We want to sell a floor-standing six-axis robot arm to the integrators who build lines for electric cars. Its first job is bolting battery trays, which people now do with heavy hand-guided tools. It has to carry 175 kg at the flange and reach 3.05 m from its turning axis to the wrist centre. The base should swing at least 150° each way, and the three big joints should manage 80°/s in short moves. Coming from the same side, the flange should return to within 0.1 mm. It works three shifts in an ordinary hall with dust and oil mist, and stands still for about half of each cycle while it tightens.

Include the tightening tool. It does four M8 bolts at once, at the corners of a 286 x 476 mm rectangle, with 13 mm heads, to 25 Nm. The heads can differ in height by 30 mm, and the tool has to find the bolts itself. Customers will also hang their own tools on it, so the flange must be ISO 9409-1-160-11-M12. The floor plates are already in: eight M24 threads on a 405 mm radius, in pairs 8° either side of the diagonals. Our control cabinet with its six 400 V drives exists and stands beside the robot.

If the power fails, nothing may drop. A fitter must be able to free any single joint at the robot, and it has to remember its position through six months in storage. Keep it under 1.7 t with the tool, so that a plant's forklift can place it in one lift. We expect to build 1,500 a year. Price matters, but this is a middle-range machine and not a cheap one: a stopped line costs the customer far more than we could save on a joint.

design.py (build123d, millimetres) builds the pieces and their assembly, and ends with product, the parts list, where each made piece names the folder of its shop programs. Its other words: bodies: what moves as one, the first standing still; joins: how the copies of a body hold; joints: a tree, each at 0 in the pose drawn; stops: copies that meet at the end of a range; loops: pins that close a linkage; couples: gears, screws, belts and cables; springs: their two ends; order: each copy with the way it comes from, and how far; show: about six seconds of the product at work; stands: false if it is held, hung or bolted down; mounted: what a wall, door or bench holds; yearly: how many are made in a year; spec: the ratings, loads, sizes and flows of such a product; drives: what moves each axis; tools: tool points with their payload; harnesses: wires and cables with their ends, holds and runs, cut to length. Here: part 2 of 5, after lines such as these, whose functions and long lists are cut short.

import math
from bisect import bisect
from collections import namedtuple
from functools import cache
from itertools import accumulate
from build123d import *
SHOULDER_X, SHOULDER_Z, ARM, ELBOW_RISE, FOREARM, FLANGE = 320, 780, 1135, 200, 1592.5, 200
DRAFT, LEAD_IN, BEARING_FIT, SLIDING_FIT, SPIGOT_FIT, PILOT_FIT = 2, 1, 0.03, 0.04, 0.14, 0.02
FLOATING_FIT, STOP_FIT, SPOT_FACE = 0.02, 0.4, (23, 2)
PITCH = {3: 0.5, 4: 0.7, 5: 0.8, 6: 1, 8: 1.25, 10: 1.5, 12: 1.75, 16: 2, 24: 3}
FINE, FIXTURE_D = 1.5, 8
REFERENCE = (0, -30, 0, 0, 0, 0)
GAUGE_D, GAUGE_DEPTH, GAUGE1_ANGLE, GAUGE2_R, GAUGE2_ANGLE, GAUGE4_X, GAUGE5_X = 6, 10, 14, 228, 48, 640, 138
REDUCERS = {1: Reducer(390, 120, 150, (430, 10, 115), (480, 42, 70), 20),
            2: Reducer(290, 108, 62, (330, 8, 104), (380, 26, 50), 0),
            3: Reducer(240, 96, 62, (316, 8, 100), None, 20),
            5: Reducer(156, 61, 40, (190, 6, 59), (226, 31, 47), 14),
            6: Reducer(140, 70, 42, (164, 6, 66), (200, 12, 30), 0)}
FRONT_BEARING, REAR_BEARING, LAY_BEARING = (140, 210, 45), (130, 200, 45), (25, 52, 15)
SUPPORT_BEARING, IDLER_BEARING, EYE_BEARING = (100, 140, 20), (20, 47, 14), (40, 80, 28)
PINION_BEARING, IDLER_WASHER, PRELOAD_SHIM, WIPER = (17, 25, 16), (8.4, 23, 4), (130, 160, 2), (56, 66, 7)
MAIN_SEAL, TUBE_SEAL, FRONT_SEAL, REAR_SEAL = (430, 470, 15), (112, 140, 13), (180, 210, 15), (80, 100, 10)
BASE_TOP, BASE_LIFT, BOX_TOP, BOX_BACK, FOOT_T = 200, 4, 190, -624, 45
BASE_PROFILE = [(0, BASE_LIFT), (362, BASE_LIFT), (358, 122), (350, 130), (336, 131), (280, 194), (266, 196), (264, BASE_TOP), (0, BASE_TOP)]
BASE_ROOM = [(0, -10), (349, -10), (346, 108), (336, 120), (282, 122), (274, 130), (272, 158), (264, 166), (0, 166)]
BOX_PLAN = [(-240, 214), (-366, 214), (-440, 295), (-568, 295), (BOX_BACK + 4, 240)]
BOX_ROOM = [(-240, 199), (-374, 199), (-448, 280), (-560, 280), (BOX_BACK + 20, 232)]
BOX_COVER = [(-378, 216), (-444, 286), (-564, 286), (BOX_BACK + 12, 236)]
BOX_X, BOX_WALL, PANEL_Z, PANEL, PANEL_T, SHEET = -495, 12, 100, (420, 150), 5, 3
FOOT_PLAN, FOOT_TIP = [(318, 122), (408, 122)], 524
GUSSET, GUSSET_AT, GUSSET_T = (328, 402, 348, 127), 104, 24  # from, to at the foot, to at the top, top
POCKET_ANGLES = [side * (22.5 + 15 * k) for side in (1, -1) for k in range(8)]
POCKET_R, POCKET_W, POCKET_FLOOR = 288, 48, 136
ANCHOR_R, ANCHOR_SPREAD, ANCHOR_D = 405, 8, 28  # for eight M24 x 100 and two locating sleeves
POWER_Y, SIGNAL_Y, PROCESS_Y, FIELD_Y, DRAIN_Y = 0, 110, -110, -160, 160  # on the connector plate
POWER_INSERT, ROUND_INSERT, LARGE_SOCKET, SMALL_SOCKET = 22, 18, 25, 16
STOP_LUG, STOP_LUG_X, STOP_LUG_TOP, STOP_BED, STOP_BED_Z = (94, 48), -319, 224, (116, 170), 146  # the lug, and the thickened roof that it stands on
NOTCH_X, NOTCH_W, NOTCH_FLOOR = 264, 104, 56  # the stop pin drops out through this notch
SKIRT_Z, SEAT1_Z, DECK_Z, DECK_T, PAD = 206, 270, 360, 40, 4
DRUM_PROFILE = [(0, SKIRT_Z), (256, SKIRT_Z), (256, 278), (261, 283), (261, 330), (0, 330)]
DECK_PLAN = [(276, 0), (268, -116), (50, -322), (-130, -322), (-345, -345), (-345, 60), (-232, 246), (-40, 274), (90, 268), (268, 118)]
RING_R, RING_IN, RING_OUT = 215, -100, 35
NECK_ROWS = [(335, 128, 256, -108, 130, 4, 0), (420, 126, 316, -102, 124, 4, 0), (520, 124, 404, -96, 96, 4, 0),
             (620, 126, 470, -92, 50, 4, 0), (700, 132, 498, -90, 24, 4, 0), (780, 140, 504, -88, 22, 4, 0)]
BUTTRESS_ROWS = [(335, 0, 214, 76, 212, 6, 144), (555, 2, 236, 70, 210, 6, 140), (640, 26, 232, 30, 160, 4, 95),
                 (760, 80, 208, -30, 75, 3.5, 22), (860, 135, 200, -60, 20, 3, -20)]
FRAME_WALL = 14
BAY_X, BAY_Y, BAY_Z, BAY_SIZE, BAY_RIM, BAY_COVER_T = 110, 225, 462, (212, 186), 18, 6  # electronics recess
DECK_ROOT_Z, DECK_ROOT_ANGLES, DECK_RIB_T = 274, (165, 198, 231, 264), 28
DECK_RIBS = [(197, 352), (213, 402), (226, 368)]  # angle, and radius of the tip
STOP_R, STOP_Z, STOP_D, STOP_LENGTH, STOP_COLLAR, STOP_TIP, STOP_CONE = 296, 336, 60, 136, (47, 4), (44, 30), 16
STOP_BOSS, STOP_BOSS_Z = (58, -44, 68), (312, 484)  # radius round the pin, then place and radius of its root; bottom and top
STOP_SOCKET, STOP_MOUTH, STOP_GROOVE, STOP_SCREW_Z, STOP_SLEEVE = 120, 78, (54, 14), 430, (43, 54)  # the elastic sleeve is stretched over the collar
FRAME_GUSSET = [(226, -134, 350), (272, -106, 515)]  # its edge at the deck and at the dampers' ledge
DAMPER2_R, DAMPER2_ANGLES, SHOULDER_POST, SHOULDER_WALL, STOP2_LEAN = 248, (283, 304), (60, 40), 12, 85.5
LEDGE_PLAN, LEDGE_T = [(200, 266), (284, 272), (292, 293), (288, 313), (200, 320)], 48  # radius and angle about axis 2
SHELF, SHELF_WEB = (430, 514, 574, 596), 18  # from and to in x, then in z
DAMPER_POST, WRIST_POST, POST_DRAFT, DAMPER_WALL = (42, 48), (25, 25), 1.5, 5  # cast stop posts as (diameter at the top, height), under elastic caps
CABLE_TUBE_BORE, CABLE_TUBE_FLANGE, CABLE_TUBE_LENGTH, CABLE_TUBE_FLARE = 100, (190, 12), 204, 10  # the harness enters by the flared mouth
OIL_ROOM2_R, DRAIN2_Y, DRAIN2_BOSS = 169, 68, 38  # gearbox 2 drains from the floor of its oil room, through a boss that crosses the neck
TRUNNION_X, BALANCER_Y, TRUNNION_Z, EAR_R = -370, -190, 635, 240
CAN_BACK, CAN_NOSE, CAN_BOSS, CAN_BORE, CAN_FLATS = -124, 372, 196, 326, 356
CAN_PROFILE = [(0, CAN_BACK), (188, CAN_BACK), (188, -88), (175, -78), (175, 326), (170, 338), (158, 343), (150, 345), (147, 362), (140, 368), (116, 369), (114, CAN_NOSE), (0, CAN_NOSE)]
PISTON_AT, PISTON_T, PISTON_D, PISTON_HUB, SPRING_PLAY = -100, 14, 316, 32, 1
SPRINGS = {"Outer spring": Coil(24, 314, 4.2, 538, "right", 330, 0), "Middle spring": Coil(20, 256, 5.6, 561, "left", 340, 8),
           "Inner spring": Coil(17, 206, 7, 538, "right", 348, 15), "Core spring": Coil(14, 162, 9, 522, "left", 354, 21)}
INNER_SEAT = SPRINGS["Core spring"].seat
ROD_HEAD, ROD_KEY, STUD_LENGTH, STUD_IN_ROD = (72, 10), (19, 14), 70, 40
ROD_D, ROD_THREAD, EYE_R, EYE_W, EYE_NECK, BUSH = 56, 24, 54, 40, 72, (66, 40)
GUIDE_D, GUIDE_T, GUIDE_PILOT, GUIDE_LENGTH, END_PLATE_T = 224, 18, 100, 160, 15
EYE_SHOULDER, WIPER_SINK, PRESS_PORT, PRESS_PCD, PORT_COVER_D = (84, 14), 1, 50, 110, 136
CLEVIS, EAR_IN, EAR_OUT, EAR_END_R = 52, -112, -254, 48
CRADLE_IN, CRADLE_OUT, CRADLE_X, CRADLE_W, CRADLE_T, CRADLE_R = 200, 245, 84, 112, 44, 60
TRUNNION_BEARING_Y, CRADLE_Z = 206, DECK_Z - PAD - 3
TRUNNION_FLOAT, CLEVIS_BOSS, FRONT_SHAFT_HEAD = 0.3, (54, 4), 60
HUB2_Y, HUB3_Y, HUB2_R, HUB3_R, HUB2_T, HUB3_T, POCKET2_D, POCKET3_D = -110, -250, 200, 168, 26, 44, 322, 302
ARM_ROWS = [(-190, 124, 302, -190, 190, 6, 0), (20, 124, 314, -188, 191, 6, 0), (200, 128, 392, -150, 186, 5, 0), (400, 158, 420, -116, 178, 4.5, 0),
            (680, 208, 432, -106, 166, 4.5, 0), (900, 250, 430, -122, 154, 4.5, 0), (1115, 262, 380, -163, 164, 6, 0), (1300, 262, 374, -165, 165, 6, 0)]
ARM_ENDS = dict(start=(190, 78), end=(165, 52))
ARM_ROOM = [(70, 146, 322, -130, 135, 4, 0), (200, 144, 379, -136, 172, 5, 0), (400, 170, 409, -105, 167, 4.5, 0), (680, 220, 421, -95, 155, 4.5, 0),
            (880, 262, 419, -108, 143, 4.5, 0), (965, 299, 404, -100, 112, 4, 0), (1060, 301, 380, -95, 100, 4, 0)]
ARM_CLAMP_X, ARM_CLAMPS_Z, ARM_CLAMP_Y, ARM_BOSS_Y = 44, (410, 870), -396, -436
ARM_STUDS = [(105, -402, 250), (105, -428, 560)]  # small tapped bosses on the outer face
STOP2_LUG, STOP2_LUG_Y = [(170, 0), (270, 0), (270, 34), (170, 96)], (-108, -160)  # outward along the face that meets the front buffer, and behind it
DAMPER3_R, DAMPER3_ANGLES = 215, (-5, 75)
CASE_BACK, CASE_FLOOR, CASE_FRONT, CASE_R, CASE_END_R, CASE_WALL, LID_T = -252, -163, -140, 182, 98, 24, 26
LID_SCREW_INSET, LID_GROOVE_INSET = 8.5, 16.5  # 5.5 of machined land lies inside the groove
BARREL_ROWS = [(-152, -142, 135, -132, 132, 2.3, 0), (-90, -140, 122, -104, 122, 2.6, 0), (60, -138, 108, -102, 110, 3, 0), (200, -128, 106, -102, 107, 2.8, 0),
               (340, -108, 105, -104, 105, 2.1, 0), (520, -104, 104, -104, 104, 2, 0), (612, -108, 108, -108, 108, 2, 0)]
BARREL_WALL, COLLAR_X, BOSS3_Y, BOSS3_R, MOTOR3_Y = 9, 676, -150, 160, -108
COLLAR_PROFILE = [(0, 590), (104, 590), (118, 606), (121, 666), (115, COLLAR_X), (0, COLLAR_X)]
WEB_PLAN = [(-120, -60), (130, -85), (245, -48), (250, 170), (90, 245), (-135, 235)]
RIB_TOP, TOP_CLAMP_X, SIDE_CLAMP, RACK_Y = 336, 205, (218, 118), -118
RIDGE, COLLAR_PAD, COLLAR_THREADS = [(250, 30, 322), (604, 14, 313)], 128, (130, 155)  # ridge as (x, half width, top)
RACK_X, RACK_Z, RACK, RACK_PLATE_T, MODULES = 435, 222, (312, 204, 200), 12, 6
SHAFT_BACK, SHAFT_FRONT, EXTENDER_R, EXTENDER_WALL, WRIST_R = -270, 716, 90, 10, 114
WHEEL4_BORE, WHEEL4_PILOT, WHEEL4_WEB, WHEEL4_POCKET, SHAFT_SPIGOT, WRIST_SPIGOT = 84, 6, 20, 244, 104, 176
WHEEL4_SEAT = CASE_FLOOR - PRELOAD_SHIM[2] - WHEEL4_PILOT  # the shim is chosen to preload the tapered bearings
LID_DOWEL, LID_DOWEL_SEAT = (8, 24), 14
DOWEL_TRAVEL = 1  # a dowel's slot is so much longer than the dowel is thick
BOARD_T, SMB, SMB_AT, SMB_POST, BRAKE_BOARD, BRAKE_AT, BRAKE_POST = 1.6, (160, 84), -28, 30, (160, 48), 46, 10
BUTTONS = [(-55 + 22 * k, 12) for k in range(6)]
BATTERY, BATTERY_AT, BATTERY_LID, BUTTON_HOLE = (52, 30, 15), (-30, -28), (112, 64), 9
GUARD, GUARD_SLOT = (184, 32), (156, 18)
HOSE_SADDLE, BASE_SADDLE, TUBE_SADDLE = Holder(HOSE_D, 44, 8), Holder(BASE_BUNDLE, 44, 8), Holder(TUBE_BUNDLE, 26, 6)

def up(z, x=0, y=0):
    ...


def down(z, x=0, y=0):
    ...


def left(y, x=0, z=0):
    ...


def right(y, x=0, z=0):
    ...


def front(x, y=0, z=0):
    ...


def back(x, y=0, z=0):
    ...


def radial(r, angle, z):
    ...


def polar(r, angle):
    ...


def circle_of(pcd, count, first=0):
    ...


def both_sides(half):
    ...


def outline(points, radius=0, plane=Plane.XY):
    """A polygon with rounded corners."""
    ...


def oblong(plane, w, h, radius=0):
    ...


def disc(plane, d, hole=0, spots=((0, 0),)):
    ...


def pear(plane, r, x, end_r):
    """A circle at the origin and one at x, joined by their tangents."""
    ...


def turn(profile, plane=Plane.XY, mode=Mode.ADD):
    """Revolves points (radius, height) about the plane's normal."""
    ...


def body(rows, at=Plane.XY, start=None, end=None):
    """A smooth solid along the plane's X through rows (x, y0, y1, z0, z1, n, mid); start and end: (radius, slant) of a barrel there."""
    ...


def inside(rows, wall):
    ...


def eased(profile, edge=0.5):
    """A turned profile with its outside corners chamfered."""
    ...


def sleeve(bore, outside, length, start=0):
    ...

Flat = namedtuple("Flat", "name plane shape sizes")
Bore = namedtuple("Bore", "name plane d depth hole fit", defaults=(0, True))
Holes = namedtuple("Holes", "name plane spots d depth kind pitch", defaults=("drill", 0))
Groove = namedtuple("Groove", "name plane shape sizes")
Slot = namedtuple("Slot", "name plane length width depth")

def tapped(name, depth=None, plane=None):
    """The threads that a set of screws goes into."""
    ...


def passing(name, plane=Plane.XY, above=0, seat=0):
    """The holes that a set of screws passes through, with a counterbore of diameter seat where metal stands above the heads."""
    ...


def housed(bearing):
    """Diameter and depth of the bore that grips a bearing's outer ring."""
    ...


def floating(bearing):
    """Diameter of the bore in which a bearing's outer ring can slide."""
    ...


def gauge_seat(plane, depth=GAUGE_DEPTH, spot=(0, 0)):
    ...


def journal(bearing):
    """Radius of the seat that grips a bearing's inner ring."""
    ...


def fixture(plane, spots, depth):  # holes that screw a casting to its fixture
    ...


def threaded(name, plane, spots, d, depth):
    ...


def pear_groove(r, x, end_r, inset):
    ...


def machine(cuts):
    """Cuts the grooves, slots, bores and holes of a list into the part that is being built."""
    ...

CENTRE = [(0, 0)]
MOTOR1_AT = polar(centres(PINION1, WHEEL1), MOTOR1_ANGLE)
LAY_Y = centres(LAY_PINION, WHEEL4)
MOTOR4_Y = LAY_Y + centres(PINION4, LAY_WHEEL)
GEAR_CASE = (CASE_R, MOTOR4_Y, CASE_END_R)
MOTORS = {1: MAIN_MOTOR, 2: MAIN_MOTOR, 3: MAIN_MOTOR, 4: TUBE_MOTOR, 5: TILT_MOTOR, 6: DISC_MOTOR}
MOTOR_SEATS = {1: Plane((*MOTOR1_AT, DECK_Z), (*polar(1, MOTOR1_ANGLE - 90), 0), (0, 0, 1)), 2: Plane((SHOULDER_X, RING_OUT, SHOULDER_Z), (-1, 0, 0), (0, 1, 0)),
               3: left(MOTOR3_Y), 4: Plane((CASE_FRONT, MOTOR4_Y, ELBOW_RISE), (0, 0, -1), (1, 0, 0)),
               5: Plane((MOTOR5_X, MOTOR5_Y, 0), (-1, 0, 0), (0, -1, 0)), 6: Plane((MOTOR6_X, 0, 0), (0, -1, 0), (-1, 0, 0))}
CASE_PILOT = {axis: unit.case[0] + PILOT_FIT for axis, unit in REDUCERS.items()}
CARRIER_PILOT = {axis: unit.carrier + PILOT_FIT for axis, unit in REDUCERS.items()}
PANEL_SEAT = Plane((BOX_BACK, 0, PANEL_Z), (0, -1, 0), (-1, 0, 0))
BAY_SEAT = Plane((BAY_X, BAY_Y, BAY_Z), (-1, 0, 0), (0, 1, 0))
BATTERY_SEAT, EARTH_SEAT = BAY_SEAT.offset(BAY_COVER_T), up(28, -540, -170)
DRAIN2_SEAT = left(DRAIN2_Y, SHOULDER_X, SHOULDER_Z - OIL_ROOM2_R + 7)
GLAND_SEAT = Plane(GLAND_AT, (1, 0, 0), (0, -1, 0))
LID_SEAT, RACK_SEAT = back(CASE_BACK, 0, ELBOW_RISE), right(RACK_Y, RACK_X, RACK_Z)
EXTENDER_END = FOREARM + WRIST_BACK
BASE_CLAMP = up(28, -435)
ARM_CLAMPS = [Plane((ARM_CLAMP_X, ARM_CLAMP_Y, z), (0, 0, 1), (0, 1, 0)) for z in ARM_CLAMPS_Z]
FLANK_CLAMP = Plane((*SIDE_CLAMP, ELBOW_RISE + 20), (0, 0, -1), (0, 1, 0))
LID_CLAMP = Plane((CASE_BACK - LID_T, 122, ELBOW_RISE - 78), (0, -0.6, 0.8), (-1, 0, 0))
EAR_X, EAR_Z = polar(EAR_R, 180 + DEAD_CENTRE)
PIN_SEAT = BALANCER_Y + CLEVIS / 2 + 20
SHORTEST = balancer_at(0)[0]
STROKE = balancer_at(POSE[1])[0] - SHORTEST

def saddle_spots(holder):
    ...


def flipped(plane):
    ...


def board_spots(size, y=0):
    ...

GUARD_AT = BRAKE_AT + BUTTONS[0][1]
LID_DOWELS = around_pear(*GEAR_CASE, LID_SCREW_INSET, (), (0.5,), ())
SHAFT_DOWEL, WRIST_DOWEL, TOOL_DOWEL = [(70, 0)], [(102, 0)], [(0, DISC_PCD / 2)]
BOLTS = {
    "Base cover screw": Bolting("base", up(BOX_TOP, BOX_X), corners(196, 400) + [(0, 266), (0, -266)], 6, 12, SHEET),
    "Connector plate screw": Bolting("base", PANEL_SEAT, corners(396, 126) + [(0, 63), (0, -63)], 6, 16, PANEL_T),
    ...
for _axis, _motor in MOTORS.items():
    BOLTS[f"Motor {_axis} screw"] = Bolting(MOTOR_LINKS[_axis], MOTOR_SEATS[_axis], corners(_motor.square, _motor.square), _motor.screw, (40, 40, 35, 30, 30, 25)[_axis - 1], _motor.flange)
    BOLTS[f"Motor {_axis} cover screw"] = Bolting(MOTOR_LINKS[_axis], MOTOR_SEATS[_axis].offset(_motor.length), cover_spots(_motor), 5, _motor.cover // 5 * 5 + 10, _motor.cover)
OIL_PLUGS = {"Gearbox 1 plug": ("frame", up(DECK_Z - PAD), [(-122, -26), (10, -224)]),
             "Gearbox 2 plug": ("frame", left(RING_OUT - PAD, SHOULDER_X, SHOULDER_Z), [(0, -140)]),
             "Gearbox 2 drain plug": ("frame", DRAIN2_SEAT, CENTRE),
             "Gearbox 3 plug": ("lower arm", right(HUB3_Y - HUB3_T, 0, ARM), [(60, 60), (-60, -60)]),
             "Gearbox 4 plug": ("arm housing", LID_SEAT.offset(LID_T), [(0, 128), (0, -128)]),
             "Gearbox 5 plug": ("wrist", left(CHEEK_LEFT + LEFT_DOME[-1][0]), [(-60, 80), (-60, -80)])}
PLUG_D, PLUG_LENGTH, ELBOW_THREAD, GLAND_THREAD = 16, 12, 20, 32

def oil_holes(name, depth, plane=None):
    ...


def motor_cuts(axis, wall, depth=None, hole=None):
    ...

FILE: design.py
def hole_and_slot(dowel, spots, depth):
    """A plate or cover sits on one dowel by a reamed hole, and on the other by a slot that points at it, so their distance may scatter."""
    first, second = (down(0).from_local_coords(spot) for spot in spots)
    return [Holes("Dowel hole", down(0), spots[:1], dowel[0], depth + 1, "ream"),
            Slot("Dowel slot", Plane(second, second - first, (0, 0, -1)), dowel[0] + DOWEL_TRAVEL, dowel[0] + PILOT_FIT, depth + 0.5)]


def stop_posts(plane, spots, post, mode=Mode.ADD):
    d, height = post
    extrude(disc(plane, d, spots=spots), -height - 1, taper=-POST_DRAFT, mode=mode)


def motor_pad(axis, depth=12):
    motor = MOTORS[axis]
    extrude(oblong(MOTOR_SEATS[axis], motor.side, motor.side, 16), -depth)


# Base
FOOT_ANGLES = (45, 135, 225, 315)
FOOT_FIXTURE = [polar(486, a) for a in FOOT_ANGLES]
BASE_CUTS = [
    *(Flat("Foot", Plane((*polar(420, a), 0), (*polar(1, a), 0), (0, 0, -1)), "pad", (210, 250)) for a in FOOT_ANGLES),
    Flat("Gearbox 1 seat", up(BASE_TOP), "ring", (530, 420)),
    Bore("Gearbox 1 pilot", up(BASE_TOP), CASE_PILOT[1], 34, CASE_PILOT[1]), gauge_seat(radial(352, GAUGE1_ANGLE, 170)),
    fixture(up(FOOT_T), FOOT_FIXTURE, FOOT_T + 4), Holes("Fixture screw seat", down(-4), FOOT_FIXTURE, 20, 11),
    Holes("Anchor hole", down(0), [polar(ANCHOR_R, a + side * ANCHOR_SPREAD) for a in FOOT_ANGLES for side in (1, -1)], ANCHOR_D, FOOT_T + 1, "flat"),
    Holes("Locating sleeve hole", down(0), [polar(ANCHOR_R, a) for a in FOOT_ANGLES], 35, FOOT_T + 1, "flat"),
    Holes("Levelling thread", down(0), [polar(452, a) for a in FOOT_ANGLES], 16, FOOT_T + 4, "tap", PITCH[16]),
    tapped("Gearbox 1 case screw", 38), tapped("Base cover screw", 15), tapped("Connector plate screw"), tapped("Base clamp screw"), tapped("Earth screw")]


@cache
def base_skin():
    with BuildPart() as foot:
        plan = outline(both_sides([*FOOT_PLAN, (FOOT_TIP, 0)]), 20, up(BASE_LIFT))
        extrude(plan, FOOT_T - BASE_LIFT, taper=DRAFT)
        extrude(plan, -BASE_LIFT, taper=DRAFT)
        start, toe, head, top = GUSSET
        for y in (GUSSET_AT, -GUSSET_AT):
            loft([oblong(up(FOOT_T - 1, (start + toe) / 2, y), toe - start, GUSSET_T, 5), oblong(up(top, (start + head) / 2, y), head - start, GUSSET_T - 5, 5)])
    with BuildPart() as pocket:
        extrude(oblong(up(POCKET_FLOOR, POCKET_R + 40), 80, POCKET_W, 10), 70, taper=-3)
    with BuildPart() as base:
        turn(BASE_PROFILE)
        with Locations(*(Rot(0, 0, angle) for angle in POCKET_ANGLES)):
            add(pocket.part, mode=Mode.SUBTRACT)
        with Locations(*(Rot(0, 0, angle) for angle in FOOT_ANGLES)):
            add(foot.part)
        extrude(outline(both_sides(BOX_PLAN), 16, up(BASE_LIFT)), BOX_TOP - BASE_LIFT, taper=1.5)
        extrude(oblong(PANEL_SEAT, *PANEL, 8), -14)
        extrude(oblong(up(NOTCH_FLOOR, NOTCH_X + 70), 140, NOTCH_W, 28), BASE_TOP, taper=-DRAFT, mode=Mode.SUBTRACT)
        extrude(oblong(up(122, 316), 76, 30, 8).rotate(Axis.Z, GAUGE1_ANGLE), 62, taper=3)  # calibration lug
        extrude(oblong(up(170, STOP_LUG_X), *STOP_LUG, 8), STOP_LUG_TOP - 170, taper=DRAFT)  # the stop pin meets this lug
        extrude(oblong(up(BOX_TOP - 3, STOP_LUG_X), STOP_LUG[0] + 18, STOP_LUG[1] + 18, 17), 11, taper=45)
    return base.part


@cache
def base_room():
    floor = BASE_LIFT + BOX_WALL
    with BuildPart() as room:
        extrude(outline(both_sides(BOX_ROOM), 16, up(floor)), BOX_TOP - BOX_WALL - floor)
        extrude(disc(Plane.XY, 2 * POCKET_R), BASE_TOP, mode=Mode.SUBTRACT)
        extrude(oblong(BASE_CLAMP, 32, 84, 8), -20, mode=Mode.SUBTRACT)
        extrude(disc(EARTH_SEAT, 24), -20, mode=Mode.SUBTRACT)
        extrude(oblong(up(STOP_BED_Z, STOP_LUG_X), *STOP_BED, 24), BOX_TOP - STOP_BED_Z, taper=-20, mode=Mode.SUBTRACT)
        turn(BASE_ROOM)
        extrude(oblong(up(NOTCH_FLOOR - BOX_WALL, NOTCH_X + 70), 140 + 2 * BOX_WALL, NOTCH_W + 2 * BOX_WALL, 40), BASE_TOP, taper=-DRAFT, mode=Mode.SUBTRACT)
        extrude(oblong(up(150, BOX_X), 160, 440, 24), 60)
        extrude(oblong(PANEL_SEAT, PANEL[0] - 52, PANEL[1] - 52, 16), 40, both=True)
    return room.part


def make_base():
    with BuildPart() as base:
        add(base_skin())
        add(base_room(), mode=Mode.SUBTRACT)
        machine(BASE_CUTS)
    return base.part


def make_base_cover():
    with BuildPart() as cover:
        extrude(outline([(x - BOX_X, y) for x, y in both_sides(BOX_COVER)], 12), SHEET)
        machine(passing("Base cover screw"))
    return cover.part


PANEL_THREADS = [tapped("Power socket screw", PANEL_T + 2, up(PANEL_T))]


def make_connector_plate():
    with BuildPart() as plate:
        extrude(oblong(Plane.XY, *PANEL, 8), PANEL_T)
        extrude(oblong(up(0, -POWER_Y), 113, 36, 3), PANEL_T, mode=Mode.SUBTRACT)  # cut-out of a size 24 B heavy-duty housing
        for d, places in ((LARGE_SOCKET, (SIGNAL_Y, PROCESS_Y)), (SMALL_SOCKET, (FIELD_Y, DRAIN_Y))):
            extrude(disc(Plane.XY, d + 0.4, spots=[(-y, 0) for y in places]), PANEL_T, mode=Mode.SUBTRACT)
        machine([*passing("Connector plate screw"), *PANEL_THREADS])
    return plate.part


# Frame
UPRIGHT = Plane((0, 0, 0), (0, 0, 1), (0, 1, 0))
SHOULDER = right(RING_IN, SHOULDER_X, SHOULDER_Z)
FRAME_CUTS = [
    Flat("Skirt", down(SKIRT_Z), "ring", (514, 488)), Bore("Main seal seat", down(242), MAIN_SEAL[1], 18, 456),
    Bore("Gearbox 1 pilot", down(SEAT1_Z - 6), CARRIER_PILOT[1], 6, 300),
    Bore("Cable tube seal seat", down(332), TUBE_SEAL[1], TUBE_SEAL[2], 114),
    *motor_cuts(1, 12, 26, 90),
    Flat("Cradle seat", BOLTS["Cradle screw"].plane, "pad", (140, 330)),
    Bore("Gearbox 2 recess", SHOULDER, 386, 40, 320, False),
    Bore("Gearbox 2 pilot", SHOULDER.offset(-40), CASE_PILOT[2], 24, CASE_PILOT[2]),
    *motor_cuts(2, 29, 32),
    Flat("Electronics cover seat", BAY_SEAT, "pad", BAY_SIZE),
    fixture(up(DECK_Z - PAD), [(30, -296), (-150, -300), (-285, 110), (-190, 234)], DECK_T + 4),
    Holes("Stop pin seat", down(STOP_Z, STOP_R), CENTRE, STOP_D, STOP_SOCKET, "bore"),
    *oil_holes("Gearbox 2 drain plug", 20), Holes("Gearbox 2 drain", DRAIN2_SEAT, CENTRE, PLUG_D - FINE, DRAIN2_Y + 1),
    gauge_seat(radial(261, GAUGE1_ANGLE, 298)), gauge_seat(SHOULDER, 34, polar(GAUGE2_R, GAUGE2_ANGLE - REFERENCE[1])),
    threaded("Gland", GLAND_SEAT, CENTRE, GLAND_THREAD, 28), *oil_holes("Gearbox 1 plug", 28), *oil_holes("Gearbox 2 plug", 29),
    *(tapped(name) for name in ("Gearbox 1 carrier screw", "Stop pin screw", "Deck entry screw", "Deck clamp screw", "Branch clamp screw", "Gearbox 2 case screw",
                                "Shoulder damper screw", "Electronics cover screw")), tapped("Cradle screw", 48)]


def frame_bosses(mode=Mode.ADD):
    """The bosses of the stop pin and of gearbox 2's drain; both reach into the hollow neck."""
    extrude(pear(up(STOP_BOSS_Z[0], STOP_R), *STOP_BOSS), STOP_BOSS_Z[1] - STOP_BOSS_Z[0], mode=mode)
    extrude(disc(DRAIN2_SEAT, DRAIN2_BOSS), 10 - DRAIN2_Y, taper=-DRAFT, mode=mode)


@cache
def frame_skin():
    ring, soffit = left(0, SHOULDER_X, SHOULDER_Z), DECK_Z - PAD - DECK_T
    root, edge, low, high = SHELF
    with BuildPart() as deck:
        extrude(outline(DECK_PLAN, 30, up(DECK_Z - PAD)), -DECK_T)
        fillet(deck.edges().filter_by(Axis.Z, reverse=True), 5)
    with BuildPart() as frame:
        turn(DRUM_PROFILE)
        add(deck.part)
        add(body(NECK_ROWS, UPRIGHT))
        add(body(BUTTRESS_ROWS, UPRIGHT))
        turn([(0, RING_IN), (RING_R - 8, RING_IN), (RING_R - 4, RING_IN + 4), (RING_R, 0), (RING_R - 14, 20), (RING_R - 36, RING_OUT - PAD), (0, RING_OUT - PAD)], ring)
        motor_pad(1)
        motor_pad(2)
        extrude(oblong(BOLTS["Cradle screw"].plane, 150, 340, 31.5), 10, mode=Mode.SUBTRACT)
        extrude(oblong(BAY_SEAT, *BAY_SIZE, 22), -50)
        extrude(disc(GLAND_SEAT, 54), -20)
        frame_bosses()
        for angle, reach in DECK_RIBS:
            rib = [(DRUM_PROFILE[1][0] - 6, DECK_ROOT_Z - 2), (290, DECK_ROOT_Z - 2), (reach, soffit - 6), (reach, soffit + 8), (DRUM_PROFILE[1][0] - 6, soffit + 8)]
            extrude(outline(rib, plane=Plane.XZ.rotated((0, 0, angle))), DECK_RIB_T / 2, both=True)
        loft([outline([(x - 6, y), (x + 6, y), (x + 10, -60), (x - 10, -60)], plane=up(z)) for x, y, z in FRAME_GUSSET])
        extrude(outline([polar(*corner) for corner in LEDGE_PLAN], 12, SHOULDER), -LEDGE_T)  # ledge of the dampers
        extrude(outline([(root, low), (edge, low), (edge, high), (root, high)], 6, right(RING_IN + 6)), RING_IN)
        extrude(outline([(root + 6, low - 2), (edge + 2, low - 2), (SHOULDER_X + RING_R - 3, SHOULDER_Z - 6), (root + 6, SHOULDER_Z - 6)], 6, right(-3)), -SHELF_WEB, taper=DRAFT)
        stop_posts(*BOLTS["Shoulder damper screw"][1:3], SHOULDER_POST)
        extrude(disc(SHOULDER, 40, spots=[polar(GAUGE2_R - 2, GAUGE2_ANGLE - REFERENCE[1])]), -32)  # calibration lug
    return frame.part


@cache
def frame_room():
    with BuildPart() as room:
        add(body(inside([(372, *NECK_ROWS[0][1:]), *NECK_ROWS[1:]], FRAME_WALL + 2), UPRIGHT))
        add(body(inside([(372, *BUTTRESS_ROWS[0][1:]), *BUTTRESS_ROWS[1:-1]], FRAME_WALL), UPRIGHT))
        turn([(0, -110), (207, -110), (207, -34), (190, -20), (190, 28), (0, 28)], left(0, SHOULDER_X, SHOULDER_Z), Mode.SUBTRACT)
        extrude(oblong(BAY_SEAT.offset(20), BAY_SIZE[0] - 2 * BAY_RIM, BAY_SIZE[1] - 2 * BAY_RIM, 8), -66)
        frame_bosses(Mode.SUBTRACT)
    return room.part


@cache
def frame_gear_rooms():
    with BuildPart() as rooms:
        turn([(0, 190), (245, 190), (244, 242), (231, 242), (231, 262), (244, 272), (244, 328), (236, 336), (214, 336), (206, 328), (204, SEAT1_Z - 6), (154, SEAT1_Z - 6),
              (152, 324), (144, 332), (60, 332), (60, 380), (0, 380)])
        root = [*(polar(190, angle) for angle in DECK_ROOT_ANGLES), *(polar(270, angle) for angle in DECK_ROOT_ANGLES[::-1])]
        extrude(outline(root, plane=up(DECK_ROOT_Z)), DECK_Z - DECK_ROOT_Z, mode=Mode.SUBTRACT)
        extrude(disc(up(250, *MOTOR1_AT), 92), 104)
        turn([(0, -37), (OIL_ROOM2_R, -37), (OIL_ROOM2_R, 0), (OIL_ROOM2_R - 6, 6), (0, 6)], left(0, SHOULDER_X, SHOULDER_Z))
        mouth, cored = STOP_BOSS_Z[0] - STOP_Z - 1, STOP_D / 2 - 3
        turn([(0, mouth), (STOP_MOUTH / 2, mouth), (STOP_D / 2 + LEAD_IN, 0), (cored, 4), (cored, STOP_SOCKET + 6), (0, STOP_SOCKET + 6)], up(STOP_Z, STOP_R))
    return rooms.part


def make_frame():
    with BuildPart() as frame:
        add(frame_skin())
        add(frame_room(), mode=Mode.SUBTRACT)
        add(frame_gear_rooms(), mode=Mode.SUBTRACT)
        machine(FRAME_CUTS)
    return frame.part


STOP_END, STOP_SHANK = STOP_LENGTH + STOP_SOCKET, (STOP_D - STOP_FIT) / 2
STOP_GROOVE_Z = STOP_LENGTH + STOP_SCREW_Z - STOP_Z - STOP_GROOVE[1] / 2
STOP_PIN = eased([(0, 0), (STOP_COLLAR[0] / 2, 0), (STOP_COLLAR[0] / 2, STOP_COLLAR[1]), (STOP_TIP[0] / 2, STOP_COLLAR[1]), (STOP_TIP[0] / 2, STOP_TIP[1]),
                  (STOP_SHANK, STOP_TIP[1] + STOP_CONE), (STOP_SHANK, STOP_END), (0, STOP_END)], 1)
CABLE_TUBE_PILOT = (REDUCERS[1].bore - SLIDING_FIT) / 2
CABLE_TUBE = eased([(CABLE_TUBE_BORE / 2, 4), (CABLE_TUBE_BORE / 2 + CABLE_TUBE_FLARE, -CABLE_TUBE_FLANGE[1]),
                    (CABLE_TUBE_FLANGE[0] / 2, -CABLE_TUBE_FLANGE[1]), (CABLE_TUBE_FLANGE[0] / 2, 0), (CABLE_TUBE_PILOT, 0),
                    (CABLE_TUBE_PILOT, 6), (TUBE_SEAL[0] / 2, 6), (TUBE_SEAL[0] / 2, CABLE_TUBE_LENGTH - 4), (TUBE_SEAL[0] / 2 - 1.5, CABLE_TUBE_LENGTH),
                    (CABLE_TUBE_BORE / 2, CABLE_TUBE_LENGTH)], 1)


def make_turned(profile, cuts=()):
    with BuildPart() as piece:
        turn(profile)
        machine(cuts)
    return piece.part


def make_stop_pin():
    with BuildPart() as pin:
        turn(STOP_PIN)
        turn(sleeve(STOP_GROOVE[0], STOP_D, STOP_GROOVE[1], STOP_GROOVE_Z), mode=Mode.SUBTRACT)  # the set screw bears in this groove
    return pin.part


CABLE_TUBE_CUTS = passing("Cable tube screw", down(0))


def make_cable_tube():
    return make_turned(CABLE_TUBE, CABLE_TUBE_CUTS)


BAY_COVER_HOLES = [*passing("Electronics cover screw"), *passing("Board post screw"), *(tapped(name, BAY_COVER_T + 2, up(BAY_COVER_T)) for name in ("Battery lid screw", "Button guard screw"))]
BAY_GROOVE = Groove("Cover O-ring groove", down(0), "pad", (BAY_SIZE[0] - 28, BAY_SIZE[1] - 28, 12))
BATTERY_GROOVE = Groove("Lid O-ring groove", up(BAY_COVER_T, *BATTERY_AT), "pad", (BATTERY[0] + 28, BATTERY[1] + 22, 10))


def electronics_cover_blank():
    with BuildPart() as blank:
        extrude(oblong(Plane.XY, *BAY_SIZE, 22), BAY_COVER_T)
        extrude(oblong(up(0, *BATTERY_AT), BATTERY[0] + 18, BATTERY[1] + 12, 4), BAY_COVER_T, mode=Mode.SUBTRACT)
        extrude(disc(up(0, 0, BRAKE_AT), BUTTON_HOLE, spots=BUTTONS), BAY_COVER_T, mode=Mode.SUBTRACT)
    return blank.part


def make_electronics_cover():
    with BuildPart() as cover:
        add(electronics_cover_blank())
        machine([BAY_GROOVE, BATTERY_GROOVE, *BAY_COVER_HOLES])
    return cover.part


def make_battery_lid():
    with BuildPart() as lid:
        extrude(oblong(up(0, *BATTERY_AT), *BATTERY_LID, 8), SHEET)
        machine([*passing("Battery lid screw"), *passing("Battery screw")])
    return lid.part


def make_button_guard():  # the brake buttons lie 4 below its face
    with BuildPart() as guard:
        extrude(oblong(up(0, 0, GUARD_AT), *GUARD, 6), BAY_COVER_T)
        extrude(oblong(up(0, 0, GUARD_AT), *GUARD_SLOT, 4), BAY_COVER_T, mode=Mode.SUBTRACT)
        machine(passing("Button guard screw"))
    return guard.part


def make_board(size):
    with BuildPart() as board:
        extrude(oblong(Plane.XY, *size), BOARD_T)
        extrude(disc(Plane.XY, 3.2, spots=board_spots(size)), BOARD_T, mode=Mode.SUBTRACT)
    return board.part


def make_measurement_board():
    return make_board(SMB)


def make_brake_board():
    return make_board(BRAKE_BOARD)


# Balancer
CAN_FIXTURE = circle_of(274, 3, 30)  # the lowest vents the housing, and the others are plugged
LIFTING_SEAT = up(186, 110)
CAN_CUTS = [
    Flat("End plate seat", back(CAN_BACK), "ring", (378, CAN_BORE - 2)), Flat("Guide seat", front(CAN_NOSE), "ring", (230, 90)),
    Bore("Guide pilot", front(CAN_NOSE), GUIDE_PILOT, CAN_NOSE - INNER_SEAT, GUIDE_PILOT),
    fixture(front(CAN_NOSE), CAN_FIXTURE, 52),
    *(Flat("Trunnion face", side, "pad", (84, 84)) for side in (left(CAN_BOSS), right(-CAN_BOSS))),
    *(Holes("Trunnion seat", side, CENTRE, 25, 10, "ream") for side in (left(CAN_BOSS), right(-CAN_BOSS))),
    Holes("Lifting thread", LIFTING_SEAT, CENTRE, 12, 14, "tap", PITCH[12]),
    tapped("Trunnion screw left", 30), tapped("Trunnion screw right", 30), tapped("Guide screw", 26), tapped("End plate screw")]


@cache
def balancer_skin():
    with BuildPart() as can:
        turn(CAN_PROFILE, front(0))
        extrude(oblong(front(CAN_BACK), CAN_FLATS, 2 * CAN_BOSS), CAN_NOSE - CAN_BACK, mode=Mode.INTERSECT)
        for side in (left(CAN_BOSS), right(-CAN_BOSS)):
            turn([(0, 0), (40, 0), (52, -34), (0, -34)], side)
        turn([(0, 0), (15, 0), (20, -20), (0, -20)], LIFTING_SEAT)
    return can.part


@cache
def balancer_room():
    r, floors = CAN_BORE / 2, [coil.seat for coil in SPRINGS.values()]
    recesses = [point for coil, mouth in zip(SPRINGS.values(), [floors[0] - 12, *floors])
                for point in ((coil.outer / 2 + 2.5 * SPRING_PLAY, mouth), (coil.outer / 2 + 1.5 * SPRING_PLAY, coil.seat))]
    with BuildPart() as room:
        turn([(0, CAN_BACK - 20), (r, CAN_BACK - 20), (r, floors[0] - 24), *recesses, (0, INNER_SEAT)], front(0))
    return room.part


def make_balancer_housing():
    with BuildPart() as can:
        add(balancer_skin())
        add(balancer_room(), mode=Mode.SUBTRACT)
        machine(CAN_CUTS)
    return can.part


END_PLATE_CUTS = [*passing("End plate screw"), tapped("Port cover screw", END_PLATE_T + 3, up(END_PLATE_T))]


def make_end_plate():
    d = 2 * CAN_PROFILE[1][0] + 4
    with BuildPart() as plate:
        with BuildSketch():
            Circle(d / 2)
            Rectangle(CAN_FLATS + 4, 2 * d, mode=Mode.INTERSECT)
            Circle(PRESS_PORT / 2, mode=Mode.SUBTRACT)
        extrude(amount=END_PLATE_T)
        machine(END_PLATE_CUTS)
    return plate.part


def make_port_cover():
    with BuildPart() as cover:
        extrude(disc(Plane.XY, PORT_COVER_D), SHEET)
        machine(passing("Port cover screw"))
    return cover.part


ROD_LENGTH, ROD_SHANK = SHORTEST - EYE_NECK - PISTON_AT, ROD_D - 0.08
GUIDE = eased([(BUSH[0] / 2, -GUIDE_LENGTH), (42, -GUIDE_LENGTH), (42, -34), ((GUIDE_PILOT - SLIDING_FIT) / 2, -22), ((GUIDE_PILOT - SLIDING_FIT) / 2, 0),
               (GUIDE_D / 2, 0), (GUIDE_D / 2, GUIDE_T - 6), (GUIDE_D / 2 - 6, GUIDE_T), (BUSH[0] / 2, GUIDE_T)], 1)
ROD_NECK = ROD_HEAD[1] - PISTON_T
PISTON_STEPS = [(coil.outer / 2 - coil.wire - SPRING_PLAY, z) for coil, top in zip(SPRINGS.values(), [*(coil.step for coil in SPRINGS.values()), PISTON_HUB][1:]) for z in (coil.step, top)]
PISTON = [(0, -PISTON_T), (PISTON_D / 2 - 0.5, -PISTON_T), (PISTON_D / 2, 0), *PISTON_STEPS, (0, PISTON_HUB)]
PISTON_CUTS = [Bore("Rod bore", up(PISTON_HUB), ROD_D + 0.2, PISTON_HUB + PISTON_T, ROD_D + 0.2, fit=False), Bore("Head seat", down(-PISTON_T), ROD_HEAD[0] + 2, ROD_HEAD[1], ROD_D, fit=False),
               fixture(up(PISTON_HUB), circle_of(104, 6), PISTON_HUB + PISTON_T + 1)]
ROD = eased([(0, -PISTON_T), (ROD_HEAD[0] / 2, -PISTON_T), (ROD_HEAD[0] / 2, ROD_NECK), (ROD_SHANK / 2, ROD_NECK), (ROD_SHANK / 2, ROD_LENGTH), (0, ROD_LENGTH)], 1)

ROD_CUTS = [Holes("Stud", up(ROD_LENGTH), CENTRE, ROD_THREAD, STUD_IN_ROD + 6, "tap", PITCH[ROD_THREAD]), Holes("Key socket", down(-PISTON_T), CENTRE, ROD_KEY[0] + 0.5, ROD_KEY[1] + 5)]
GUIDE_CUTS = passing("Guide screw", above=GUIDE_T - 7)
SHAFT_R = EYE_BEARING[0] / 2
REAR_SHAFT = eased([(8.75, 1), (12.48, 1), (12.48, 10), (journal(EYE_BEARING), 10), (journal(EYE_BEARING), 48), (25, 48), (25, 53), (8.75, 53)])
# The front shaft's screw draws its shoulder, the inner ring and the support ring against the machined boss of the inner ear
SUPPORT_RING_W, CLEVIS_FACE = (CLEVIS - EYE_BEARING[2]) / 2, BALANCER_Y + CLEVIS / 2
PIN_SHOULDER, PIN_END = PIN_SEAT - BALANCER_Y + EYE_BEARING[2] / 2, PIN_SEAT - EAR_OUT
FRONT_SHAFT = eased([(8.75, 1), (SHAFT_R - 0.01, 1), (SHAFT_R - 0.01, PIN_SHOULDER), (25, PIN_SHOULDER), (25, PIN_SHOULDER + SUPPORT_RING_W),
                     (FRONT_SHAFT_HEAD / 2 - 0.01, PIN_SHOULDER + SUPPORT_RING_W), (FRONT_SHAFT_HEAD / 2 - 0.01, PIN_END), (13, PIN_END), (13, 46), (8.75, 46)], 1)
SUPPORT_RING = eased(sleeve(EYE_BEARING[0] + 0.2, 50, SUPPORT_RING_W))


def make_rod_guide():
    return make_turned(GUIDE, GUIDE_CUTS)


def make_piston():
    return make_turned(PISTON, PISTON_CUTS)


def make_pull_rod():
    """A key in the head's hexagon holds the rod while the eye is tightened on the stud, to 600 N m with threadlocker."""
    with BuildPart() as rod:
        turn(ROD)
        machine(ROD_CUTS)
        with BuildSketch(up(-PISTON_T)):
            RegularPolygon(ROD_KEY[0] / 2, 6, major_radius=False)
        extrude(amount=ROD_KEY[1], mode=Mode.SUBTRACT)
    return rod.part


def make_rear_shaft():
    return make_turned(REAR_SHAFT)


def make_front_shaft():
    return make_turned(FRONT_SHAFT)


def make_support_ring():
    return make_turned(SUPPORT_RING)


def fitted(coil):
    return round(coil.seat - coil.step - PISTON_AT - STROKE, 2)


def make_spring(coil):
    return make_turned(sleeve(coil.outer - 2 * coil.wire, coil.outer, fitted(coil)))


def make_outer_spring():
    return make_spring(SPRINGS["Outer spring"])


def make_middle_spring():
    return make_spring(SPRINGS["Middle spring"])


def make_inner_spring():
    return make_spring(SPRINGS["Inner spring"])


def make_core_spring():
    return make_spring(SPRINGS["Core spring"])


EYE_CUTS = [Bore("Bearing seat", up(EYE_W / 2), housed(EYE_BEARING)[0], (EYE_W + EYE_BEARING[2]) / 2, 66),
            Flat("Shoulder", back(-EYE_NECK), "pad", (EYE_SHOULDER[0] + 20, EYE_W)), Holes("Stud", back(-EYE_NECK), CENTRE, ROD_THREAD, 44, "tap", PITCH[ROD_THREAD])]


@cache
def eye_skin():
    width, thick = EYE_SHOULDER
    with BuildPart() as eye:
        extrude(disc(Plane.XY, 2 * EYE_R), EYE_W / 2, both=True, taper=4)
        extrude(outline(both_sides([(-EYE_NECK - 3, width / 2), (thick - EYE_NECK, width / 2), (-36, 30)]), 3), EYE_W / 2, both=True, taper=DRAFT)
    return eye.part


@cache
def eye_room():
    return make_turned([(0, -EYE_W / 2), (36, -EYE_W / 2), (35, 0), (36, EYE_W / 2), (0, EYE_W / 2)])


def make_rod_eye():
    with BuildPart() as eye:
        add(eye_skin())
        add(eye_room(), mode=Mode.SUBTRACT)
        split(bisect_by=front(-EYE_NECK))
        machine(EYE_CUTS)
    return eye.part


CRADLE_FOOT = CRADLE_Z - TRUNNION_Z
CRADLE_CUTS = [
    Flat("Foot", down(CRADLE_FOOT, CRADLE_X), "pad", (CRADLE_W + 10, 330)),
    *(Bore("Bearing seat", side, floating(EYE_BEARING), CRADLE_OUT - TRUNNION_BEARING_Y + TRUNNION_FLOAT, 66) for side in (left(CRADLE_OUT), right(-CRADLE_OUT))),
    *(fixture(side, [(20, way * 76), (56, way * 170)], 70) for side, way in ((left(CRADLE_OUT), 1), (right(-CRADLE_OUT), -1))),
    *passing("Cradle screw", up(CRADLE_FOOT, CRADLE_X), CRADLE_T - 26)]


@cache
def cradle_skin():
    half, knee = CRADLE_W / 2, CRADLE_FOOT + 84
    with BuildPart() as cradle:
        with BuildSketch(Plane.XZ):
            with BuildLine():
                head = [polar(CRADLE_R + 5, angle) for angle in (20, 110, 198)]
                ThreePointArc(*head)
                Polyline(head[2], (CRADLE_X - half, CRADLE_FOOT - 10), (CRADLE_X + half + 4, CRADLE_FOOT - 10), (CRADLE_X + half + 4, knee - 30), head[0])
            make_face()
        extrude(amount=CRADLE_OUT, both=True, taper=1.2)
        extrude(outline([(y, z) for z, y in both_sides([(CRADLE_FOOT, 158), (knee, CRADLE_OUT), (100, CRADLE_OUT)])], 20, front(0)), 200, both=True, mode=Mode.INTERSECT)
    return cradle.part


@cache
def cradle_room():
    floor = CRADLE_FOOT + CRADLE_T
    with BuildPart() as room:
        extrude(outline([(y, z) for z, y in both_sides([(floor, 146), (floor + 54, CRADLE_IN), (120, CRADLE_IN)])], 30, front(0)), 170, both=True)
        extrude(disc(right(0), 70), CRADLE_OUT + 10, both=True)
    return room.part


def make_cradle():
    with BuildPart() as cradle:
        add(cradle_skin())
        add(cradle_room(), mode=Mode.SUBTRACT)
        machine(CRADLE_CUTS)
    return cradle.part


# Lower arm
ALONG_ARM = Plane((0, 0, 0), (0, 0, 1), (1, 0, 0))
EAR = Plane((EAR_X, EAR_IN, EAR_Z), (-EAR_X, 0, -EAR_Z), (0, -1, 0))
ARM_PAD = front(170, -300, 680)
ARM_CUTS = [
    Flat("Hub rim", left(HUB2_Y + 6), "ring", (2 * GAUGE2_R + 36, REDUCERS[2].carrier - 6)),
    Bore("Gearbox 2 pilot", left(HUB2_Y + 6), CARRIER_PILOT[2], 6, 190), Bore("Gearbox 3 pilot", left(HUB3_Y + 5, 0, ARM), CASE_PILOT[3], 5, 230),
    Bore("Front shaft head", right(EAR_OUT, EAR_X, EAR_Z), FRONT_SHAFT_HEAD, CLEVIS_FACE - EAR_OUT), Bore("Front shaft seat", right(CLEVIS_FACE, EAR_X, EAR_Z), EYE_BEARING[0], PIN_SEAT - CLEVIS_FACE),
    gauge_seat(left(HUB2_Y + 6, *polar(GAUGE2_R, GAUGE2_ANGLE))), gauge_seat(back(-HUB3_R, HUB3_Y - 6, ARM)),
    *(Holes("Bracket thread", right(y, x, z), CENTRE, 8, 22, "tap", PITCH[8]) for x, y, z in ARM_STUDS),
    *(fixture(side, [(ARM_CLAMP_X, way * z) for z in (300, 600, 760)], depth) for side, way, depth in ((right(-440), 1, 60), (left(-135), -1, 112))),
    *passing("Gearbox 2 carrier screw", right(HUB2_Y), 1), *passing("Gearbox 3 case screw", right(HUB3_Y, 0, ARM), 1),
    *passing("Lower clamp screw", flipped(ARM_CLAMPS[0]), 8), *passing("Upper clamp screw", flipped(ARM_CLAMPS[1]), 8),
    tapped("Front shaft screw", 36), *oil_holes("Gearbox 3 plug", 30),
    Holes("Equipment thread", ARM_PAD, [(0, 18), (0, -18)], 10, 24, "tap", PITCH[10])]


@cache
def arm_skin():
    with BuildPart() as arm:
        add(body(ARM_ROWS, ALONG_ARM, **ARM_ENDS))
        turn([(0, -6), (HUB2_R, -6), (HUB2_R, 22), (178, 62), (0, 62)], right(HUB2_Y))
        turn([(0, -5), (HUB3_R, -5), (HUB3_R, 40), (HUB3_R - 12, 60), (0, 60)], right(HUB3_Y, 0, ARM))
        extrude(pear(EAR, EAR_END_R, 130, 100), EAR_IN - EAR_OUT)
        for z in ARM_CLAMPS_Z:
            extrude(oblong(right(ARM_BOSS_Y, ARM_CLAMP_X, z), 72, 30, 14), -26, taper=-8)
        extrude(oblong(ARM_PAD, 34, 68, 12), -14, taper=-8)
        extrude(oblong(left(-205, 0, ARM - DAMPER3_R), 44, 36, 8), -58, taper=-3)  # meets the elbow dampers
        extrude(pear(right(HUB2_Y + 6, GAUGE2_R), 14, -34, 22).rotate(Axis.Y, -GAUGE2_ANGLE), 30)  # calibration lug
        face = DAMPER2_ANGLES[1] + STOP2_LEAN + math.degrees(math.asin(damper_radius(SHOULDER_POST, SHOULDER_WALL) / DAMPER2_R))
        extrude(outline(STOP2_LUG, 8, right(STOP2_LUG_Y[0])).rotate(Axis.Y, -face), STOP2_LUG_Y[0] - STOP2_LUG_Y[1])
        for x, y, z in ARM_STUDS:
            extrude(disc(right(y, x, z), 22), -14, taper=-12)
    return arm.part


@cache
def arm_room():
    with BuildPart() as room:
        add(body(ARM_ROOM, ALONG_ARM))
        for seat in ARM_CLAMPS:
            extrude(oblong(seat, 34, 76, 10), -30, taper=-8, mode=Mode.SUBTRACT)
        for seat, d, floor in ((right(HUB2_Y), POCKET2_D, HUB2_T), (right(HUB3_Y, 0, ARM), POCKET3_D, HUB3_T)):
            turn([(0, floor), (d / 2 - 2, floor), (d / 2, floor + 4), (d / 2, seat.origin.Y + 450), (0, seat.origin.Y + 450)], seat)
    return room.part


@cache
def arm_reliefs(stock=0):
    d, height = CLEVIS_BOSS
    ear = right(CLEVIS_FACE + height, EAR_X, EAR_Z)
    with BuildPart() as reliefs:
        extrude(disc(ear, 260), CLEVIS + height)
        extrude(disc(ear, d), height + stock, mode=Mode.SUBTRACT)
        extrude(disc(right(0), 2 * (EAR_R - EYE_R - 5)), 400, mode=Mode.SUBTRACT)
        turn([(0, 20), (100, 20), (98, -8), (0, -8)], left(HUB2_Y))
        turn([(0, 20), (120, 20), (116, -22), (0, -22)], left(HUB3_Y, 0, ARM))
    return reliefs.part


def make_lower_arm():
    with BuildPart() as arm:
        add(arm_skin())
        add(arm_room(), mode=Mode.SUBTRACT)
        add(arm_reliefs(), mode=Mode.SUBTRACT)
        machine(ARM_CUTS)
    return arm.part


# Arm housing
def layshaft_seat(plane):
    return [Bore("Layshaft bearing seat", plane, *housed(LAY_BEARING)), Bore("Layshaft relief", plane.offset(-LAY_BEARING[2]), 44, 2, 0, False)]


CASE_FIXTURE = [(165, 85), (165, -85)]
HOUSING_CUTS = [
    Flat("Gear cover seat", LID_SEAT, "pear", (*GEAR_CASE, CASE_WALL)),
    Bore("Rear bearing seat", back(CASE_FLOOR, 0, ELBOW_RISE), *housed(REAR_BEARING), 172),
    Bore("Tube wheel clearance", back(CASE_FLOOR - 3, 0, ELBOW_RISE), 300, 3, 196, False),
    *layshaft_seat(back(CASE_FLOOR, LAY_Y, ELBOW_RISE)),
    gauge_seat(back(-BOSS3_R, BOSS3_Y + 10)), gauge_seat(up(ELBOW_RISE + COLLAR_PAD, GAUGE4_X)),
    *(Holes("Equipment thread", Plane(front(0, 0, ELBOW_RISE).location * radial(119.5, angle, 625).location), CENTRE, 6, 8, "tap", PITCH[6]) for angle in COLLAR_THREADS),
    Flat("Collar face", front(COLLAR_X, 0, ELBOW_RISE), "ring", (232, 200)),
    Bore("Front bearing seat", front(COLLAR_X, 0, ELBOW_RISE), housed(FRONT_BEARING)[0], 64, 172),
    Bore("Gearbox 3 pilot", right(BOSS3_Y - 5), CARRIER_PILOT[3], 5, 104),
    *motor_cuts(3, MOTOR3_Y - BOSS3_Y), *motor_cuts(4, CASE_FRONT - CASE_FLOOR, 26),
    fixture(front(CASE_FRONT - PAD, 0, ELBOW_RISE), CASE_FIXTURE, 24), fixture(right(BOSS3_Y - 2), [(170, -45), (205, 50)], 36),
    Holes("Gear cover dowel", LID_SEAT, LID_DOWELS, LID_DOWEL[0], LID_DOWEL_SEAT, "ream"),
    *(tapped(name) for name in ("Gearbox 3 carrier screw", "Elbow damper screw", "Gear cover screw", "Top clamp screw", "Flank clamp screw", "Rack plate screw"))]


@cache
def housing_skin():
    with BuildPart() as case:
        extrude(pear(front(CASE_BACK, 0, ELBOW_RISE), *GEAR_CASE), CASE_FRONT - PAD - CASE_BACK)
        fillet(case.faces().sort_by(Axis.X)[-1].edges(), 12)
    with BuildPart() as housing:
        add(body(BARREL_ROWS, up(ELBOW_RISE)))
        add(case.part)
        turn(COLLAR_PROFILE, front(0, 0, ELBOW_RISE))
        extrude(outline(WEB_PLAN, 30, right(BOSS3_Y)), -26)
        turn([(0, -5), (BOSS3_R - 3, -5), (BOSS3_R, -2), (BOSS3_R, 26), (BOSS3_R - 20, 38), (0, 38)], left(BOSS3_Y))
        motor_pad(3)
        motor_pad(4, 20)
        extrude(oblong(right(-88, 55, 128), 350, 60, 12), 44)
        for x in (-138, 122):
            extrude(outline([(-130, -40), (-116, -40), (10, 108), (-130, 130)], 0, front(x)), 16)  # ribs beside motor 3
        extrude(disc(right(-CASE_R), 54, spots=BOLTS["Elbow damper screw"].spots), -36)
        stop_posts(*BOLTS["Elbow damper screw"][1:3], DAMPER_POST)
        extrude(oblong(up(RIB_TOP, 52), 410, 96, 12), -40, taper=-8)
        loft([outline([(y, z) for z, y in both_sides([(top, 0), (top - 2, half), (ELBOW_RISE + 90, half + 10)])], plane=front(x)) for x, half, top in RIDGE])
        extrude(oblong(up(ELBOW_RISE + COLLAR_PAD, GAUGE4_X), 28, 22, 6), -14, taper=-12)
        extrude(oblong(front(CASE_FRONT + 8, 155, ELBOW_RISE), 90, 96, 16), -14)  # boss of the layshaft
        extrude(oblong(FLANK_CLAMP, 36, 100, 10), -28, taper=-8)
        extrude(oblong(right(RACK_Y, RACK_X, ELBOW_RISE), 210, 88, 14), -28, taper=-8)
    return housing.part


@cache
def housing_room():
    with BuildPart() as room:
        add(body(inside([(-100, *BARREL_ROWS[1][1:]), *BARREL_ROWS[2:-1], (590, *BARREL_ROWS[-2][1:])], BARREL_WALL), up(ELBOW_RISE)))
        extrude(disc(front(-170, 0, ELBOW_RISE), 178), 76)
        extrude(disc(front(584, 0, ELBOW_RISE), 178), 110)
        extrude(pear(back(CASE_FLOOR, 0, ELBOW_RISE), CASE_R - CASE_WALL, MOTOR4_Y, CASE_END_R - CASE_WALL), 110)
        extrude(pear(back(CASE_FLOOR, 0, ELBOW_RISE), CASE_R - 11, MOTOR4_Y, CASE_END_R - 11), 63)
        extrude(oblong(up(RIB_TOP - 10, 40), 260, 76, 16), -60)
    return room.part


def make_arm_housing():
    with BuildPart() as housing:
        add(housing_skin())
        add(housing_room(), mode=Mode.SUBTRACT)
        machine(HOUSING_CUTS)
    return housing.part


def on_lid(plane):
    return Plane(LID_SEAT.location.inverse() * plane.location)


LID_CLAMP_BOSSES = [tuple(on_lid(LID_CLAMP).from_local_coords(spot))[:2] for spot in saddle_spots(TUBE_SADDLE)]
LID_GROOVE = pear_groove(*GEAR_CASE, LID_GROOVE_INSET)
LID_CUTS = [LID_GROOVE, Bore("Rear seal seat", down(0), REAR_SEAL[1], 12, 84), *layshaft_seat(down(0, LAY_Y)),
            Bore("Pinion bearing seat", down(0, MOTOR4_Y), *housed(PINION_BEARING)),
            *passing("Gear cover screw", above=LID_T - 10, seat=22), *hole_and_slot(LID_DOWEL, LID_DOWELS, LID_DOWEL[1] - LID_DOWEL_SEAT),
            tapped("Rear entry screw", plane=up(LID_T)), tapped("Cover clamp screw", plane=on_lid(LID_CLAMP)), *oil_holes("Gearbox 4 plug", LID_T + 4, up(LID_T))]


@cache
def gear_cover_casting():
    r, x, end_r = GEAR_CASE
    rim = CASE_WALL + 6
    with BuildPart() as pocket:
        extrude(pear(Plane.XY, r - rim, x, end_r - rim), LID_T - 8, taper=8)
        for d, spots in ((134, CENTRE), (96, [(LAY_Y, 0)]), (44, [(MOTOR4_Y, 0)]), (28, OIL_PLUGS["Gearbox 4 plug"][2]), (16, LID_CLAMP_BOSSES)):
            extrude(disc(Plane.XY, d, spots=spots), LID_T, taper=-8, mode=Mode.SUBTRACT)
    with BuildPart() as cover:
        extrude(pear(Plane.XY, *GEAR_CASE), LID_T, taper=4)
        fillet(cover.faces().sort_by(Axis.Z)[-1].edges(), 10)
        add(pocket.part, mode=Mode.SUBTRACT)
        extrude(disc(Plane.XY, 90), LID_T, taper=3, mode=Mode.SUBTRACT)
    return cover.part


def make_gear_cover():
    with BuildPart() as cover:
        add(gear_cover_casting())
        machine(LID_CUTS)
    return cover.part


# Arm tube and extender; z is the forearm's x for the tube.
BEARING_FACE, REAR_SEAT = COLLAR_X - 19, (REAR_BEARING[0] - SLIDING_FIT) / 2
TUBE_REAR = [(32, SHAFT_BACK), (38.5, SHAFT_BACK), (REAR_SEAL[0] / 2, SHAFT_BACK + 4), (REAR_SEAL[0] / 2, WHEEL4_SEAT),
             (REAR_SEAT - 1, WHEEL4_SEAT), (REAR_SEAT, WHEEL4_SEAT + 1), (REAR_SEAT, -106.5)]
TUBE_FRONT = [(journal(FRONT_BEARING), 596), (journal(FRONT_BEARING), BEARING_FACE), (88.5, BEARING_FACE), (EXTENDER_R, BEARING_FACE + 3), (EXTENDER_R, SHAFT_FRONT - 1), (EXTENDER_R - 1, SHAFT_FRONT),
              ((SHAFT_SPIGOT - SPIGOT_FIT) / 2, SHAFT_FRONT), ((SHAFT_SPIGOT - SPIGOT_FIT) / 2, SHAFT_FRONT + 4), (SHAFT_SPIGOT / 2 - 1, SHAFT_FRONT + 5), (40, SHAFT_FRONT + 5)]
TUBE_WAIST = [(60, -94), (60, 566)]
TUBE_BORE = [(40, 640), (51, 590), (51, -80), (32, -136)]
TUBE_CUTS = [tapped("Extender screw", plane=up(SHAFT_FRONT)), Holes("Dowel", up(SHAFT_FRONT), SHAFT_DOWEL, 10, 14, "ream"),
             tapped("Tube wheel screw", plane=down(WHEEL4_SEAT)), gauge_seat(left(EXTENDER_R, 0, COLLAR_X + 14))]


def make_arm_tube():
    return make_turned([*TUBE_REAR, *TUBE_WAIST, *TUBE_FRONT, *TUBE_BORE], TUBE_CUTS)


EXTENDER_PROFILE = [(0, SHAFT_FRONT), (EXTENDER_R, SHAFT_FRONT), (EXTENDER_R, 965), (94, 985), (110, 1012), (WRIST_R, 1022), (WRIST_R, EXTENDER_END), (0, EXTENDER_END)]
TUBE_SCREW_SEAT, WRIST_SCREW_SEAT = front(SHAFT_FRONT + BOLTS["Extender screw"].grip), back(EXTENDER_END - BOLTS["Wrist screw"].grip)
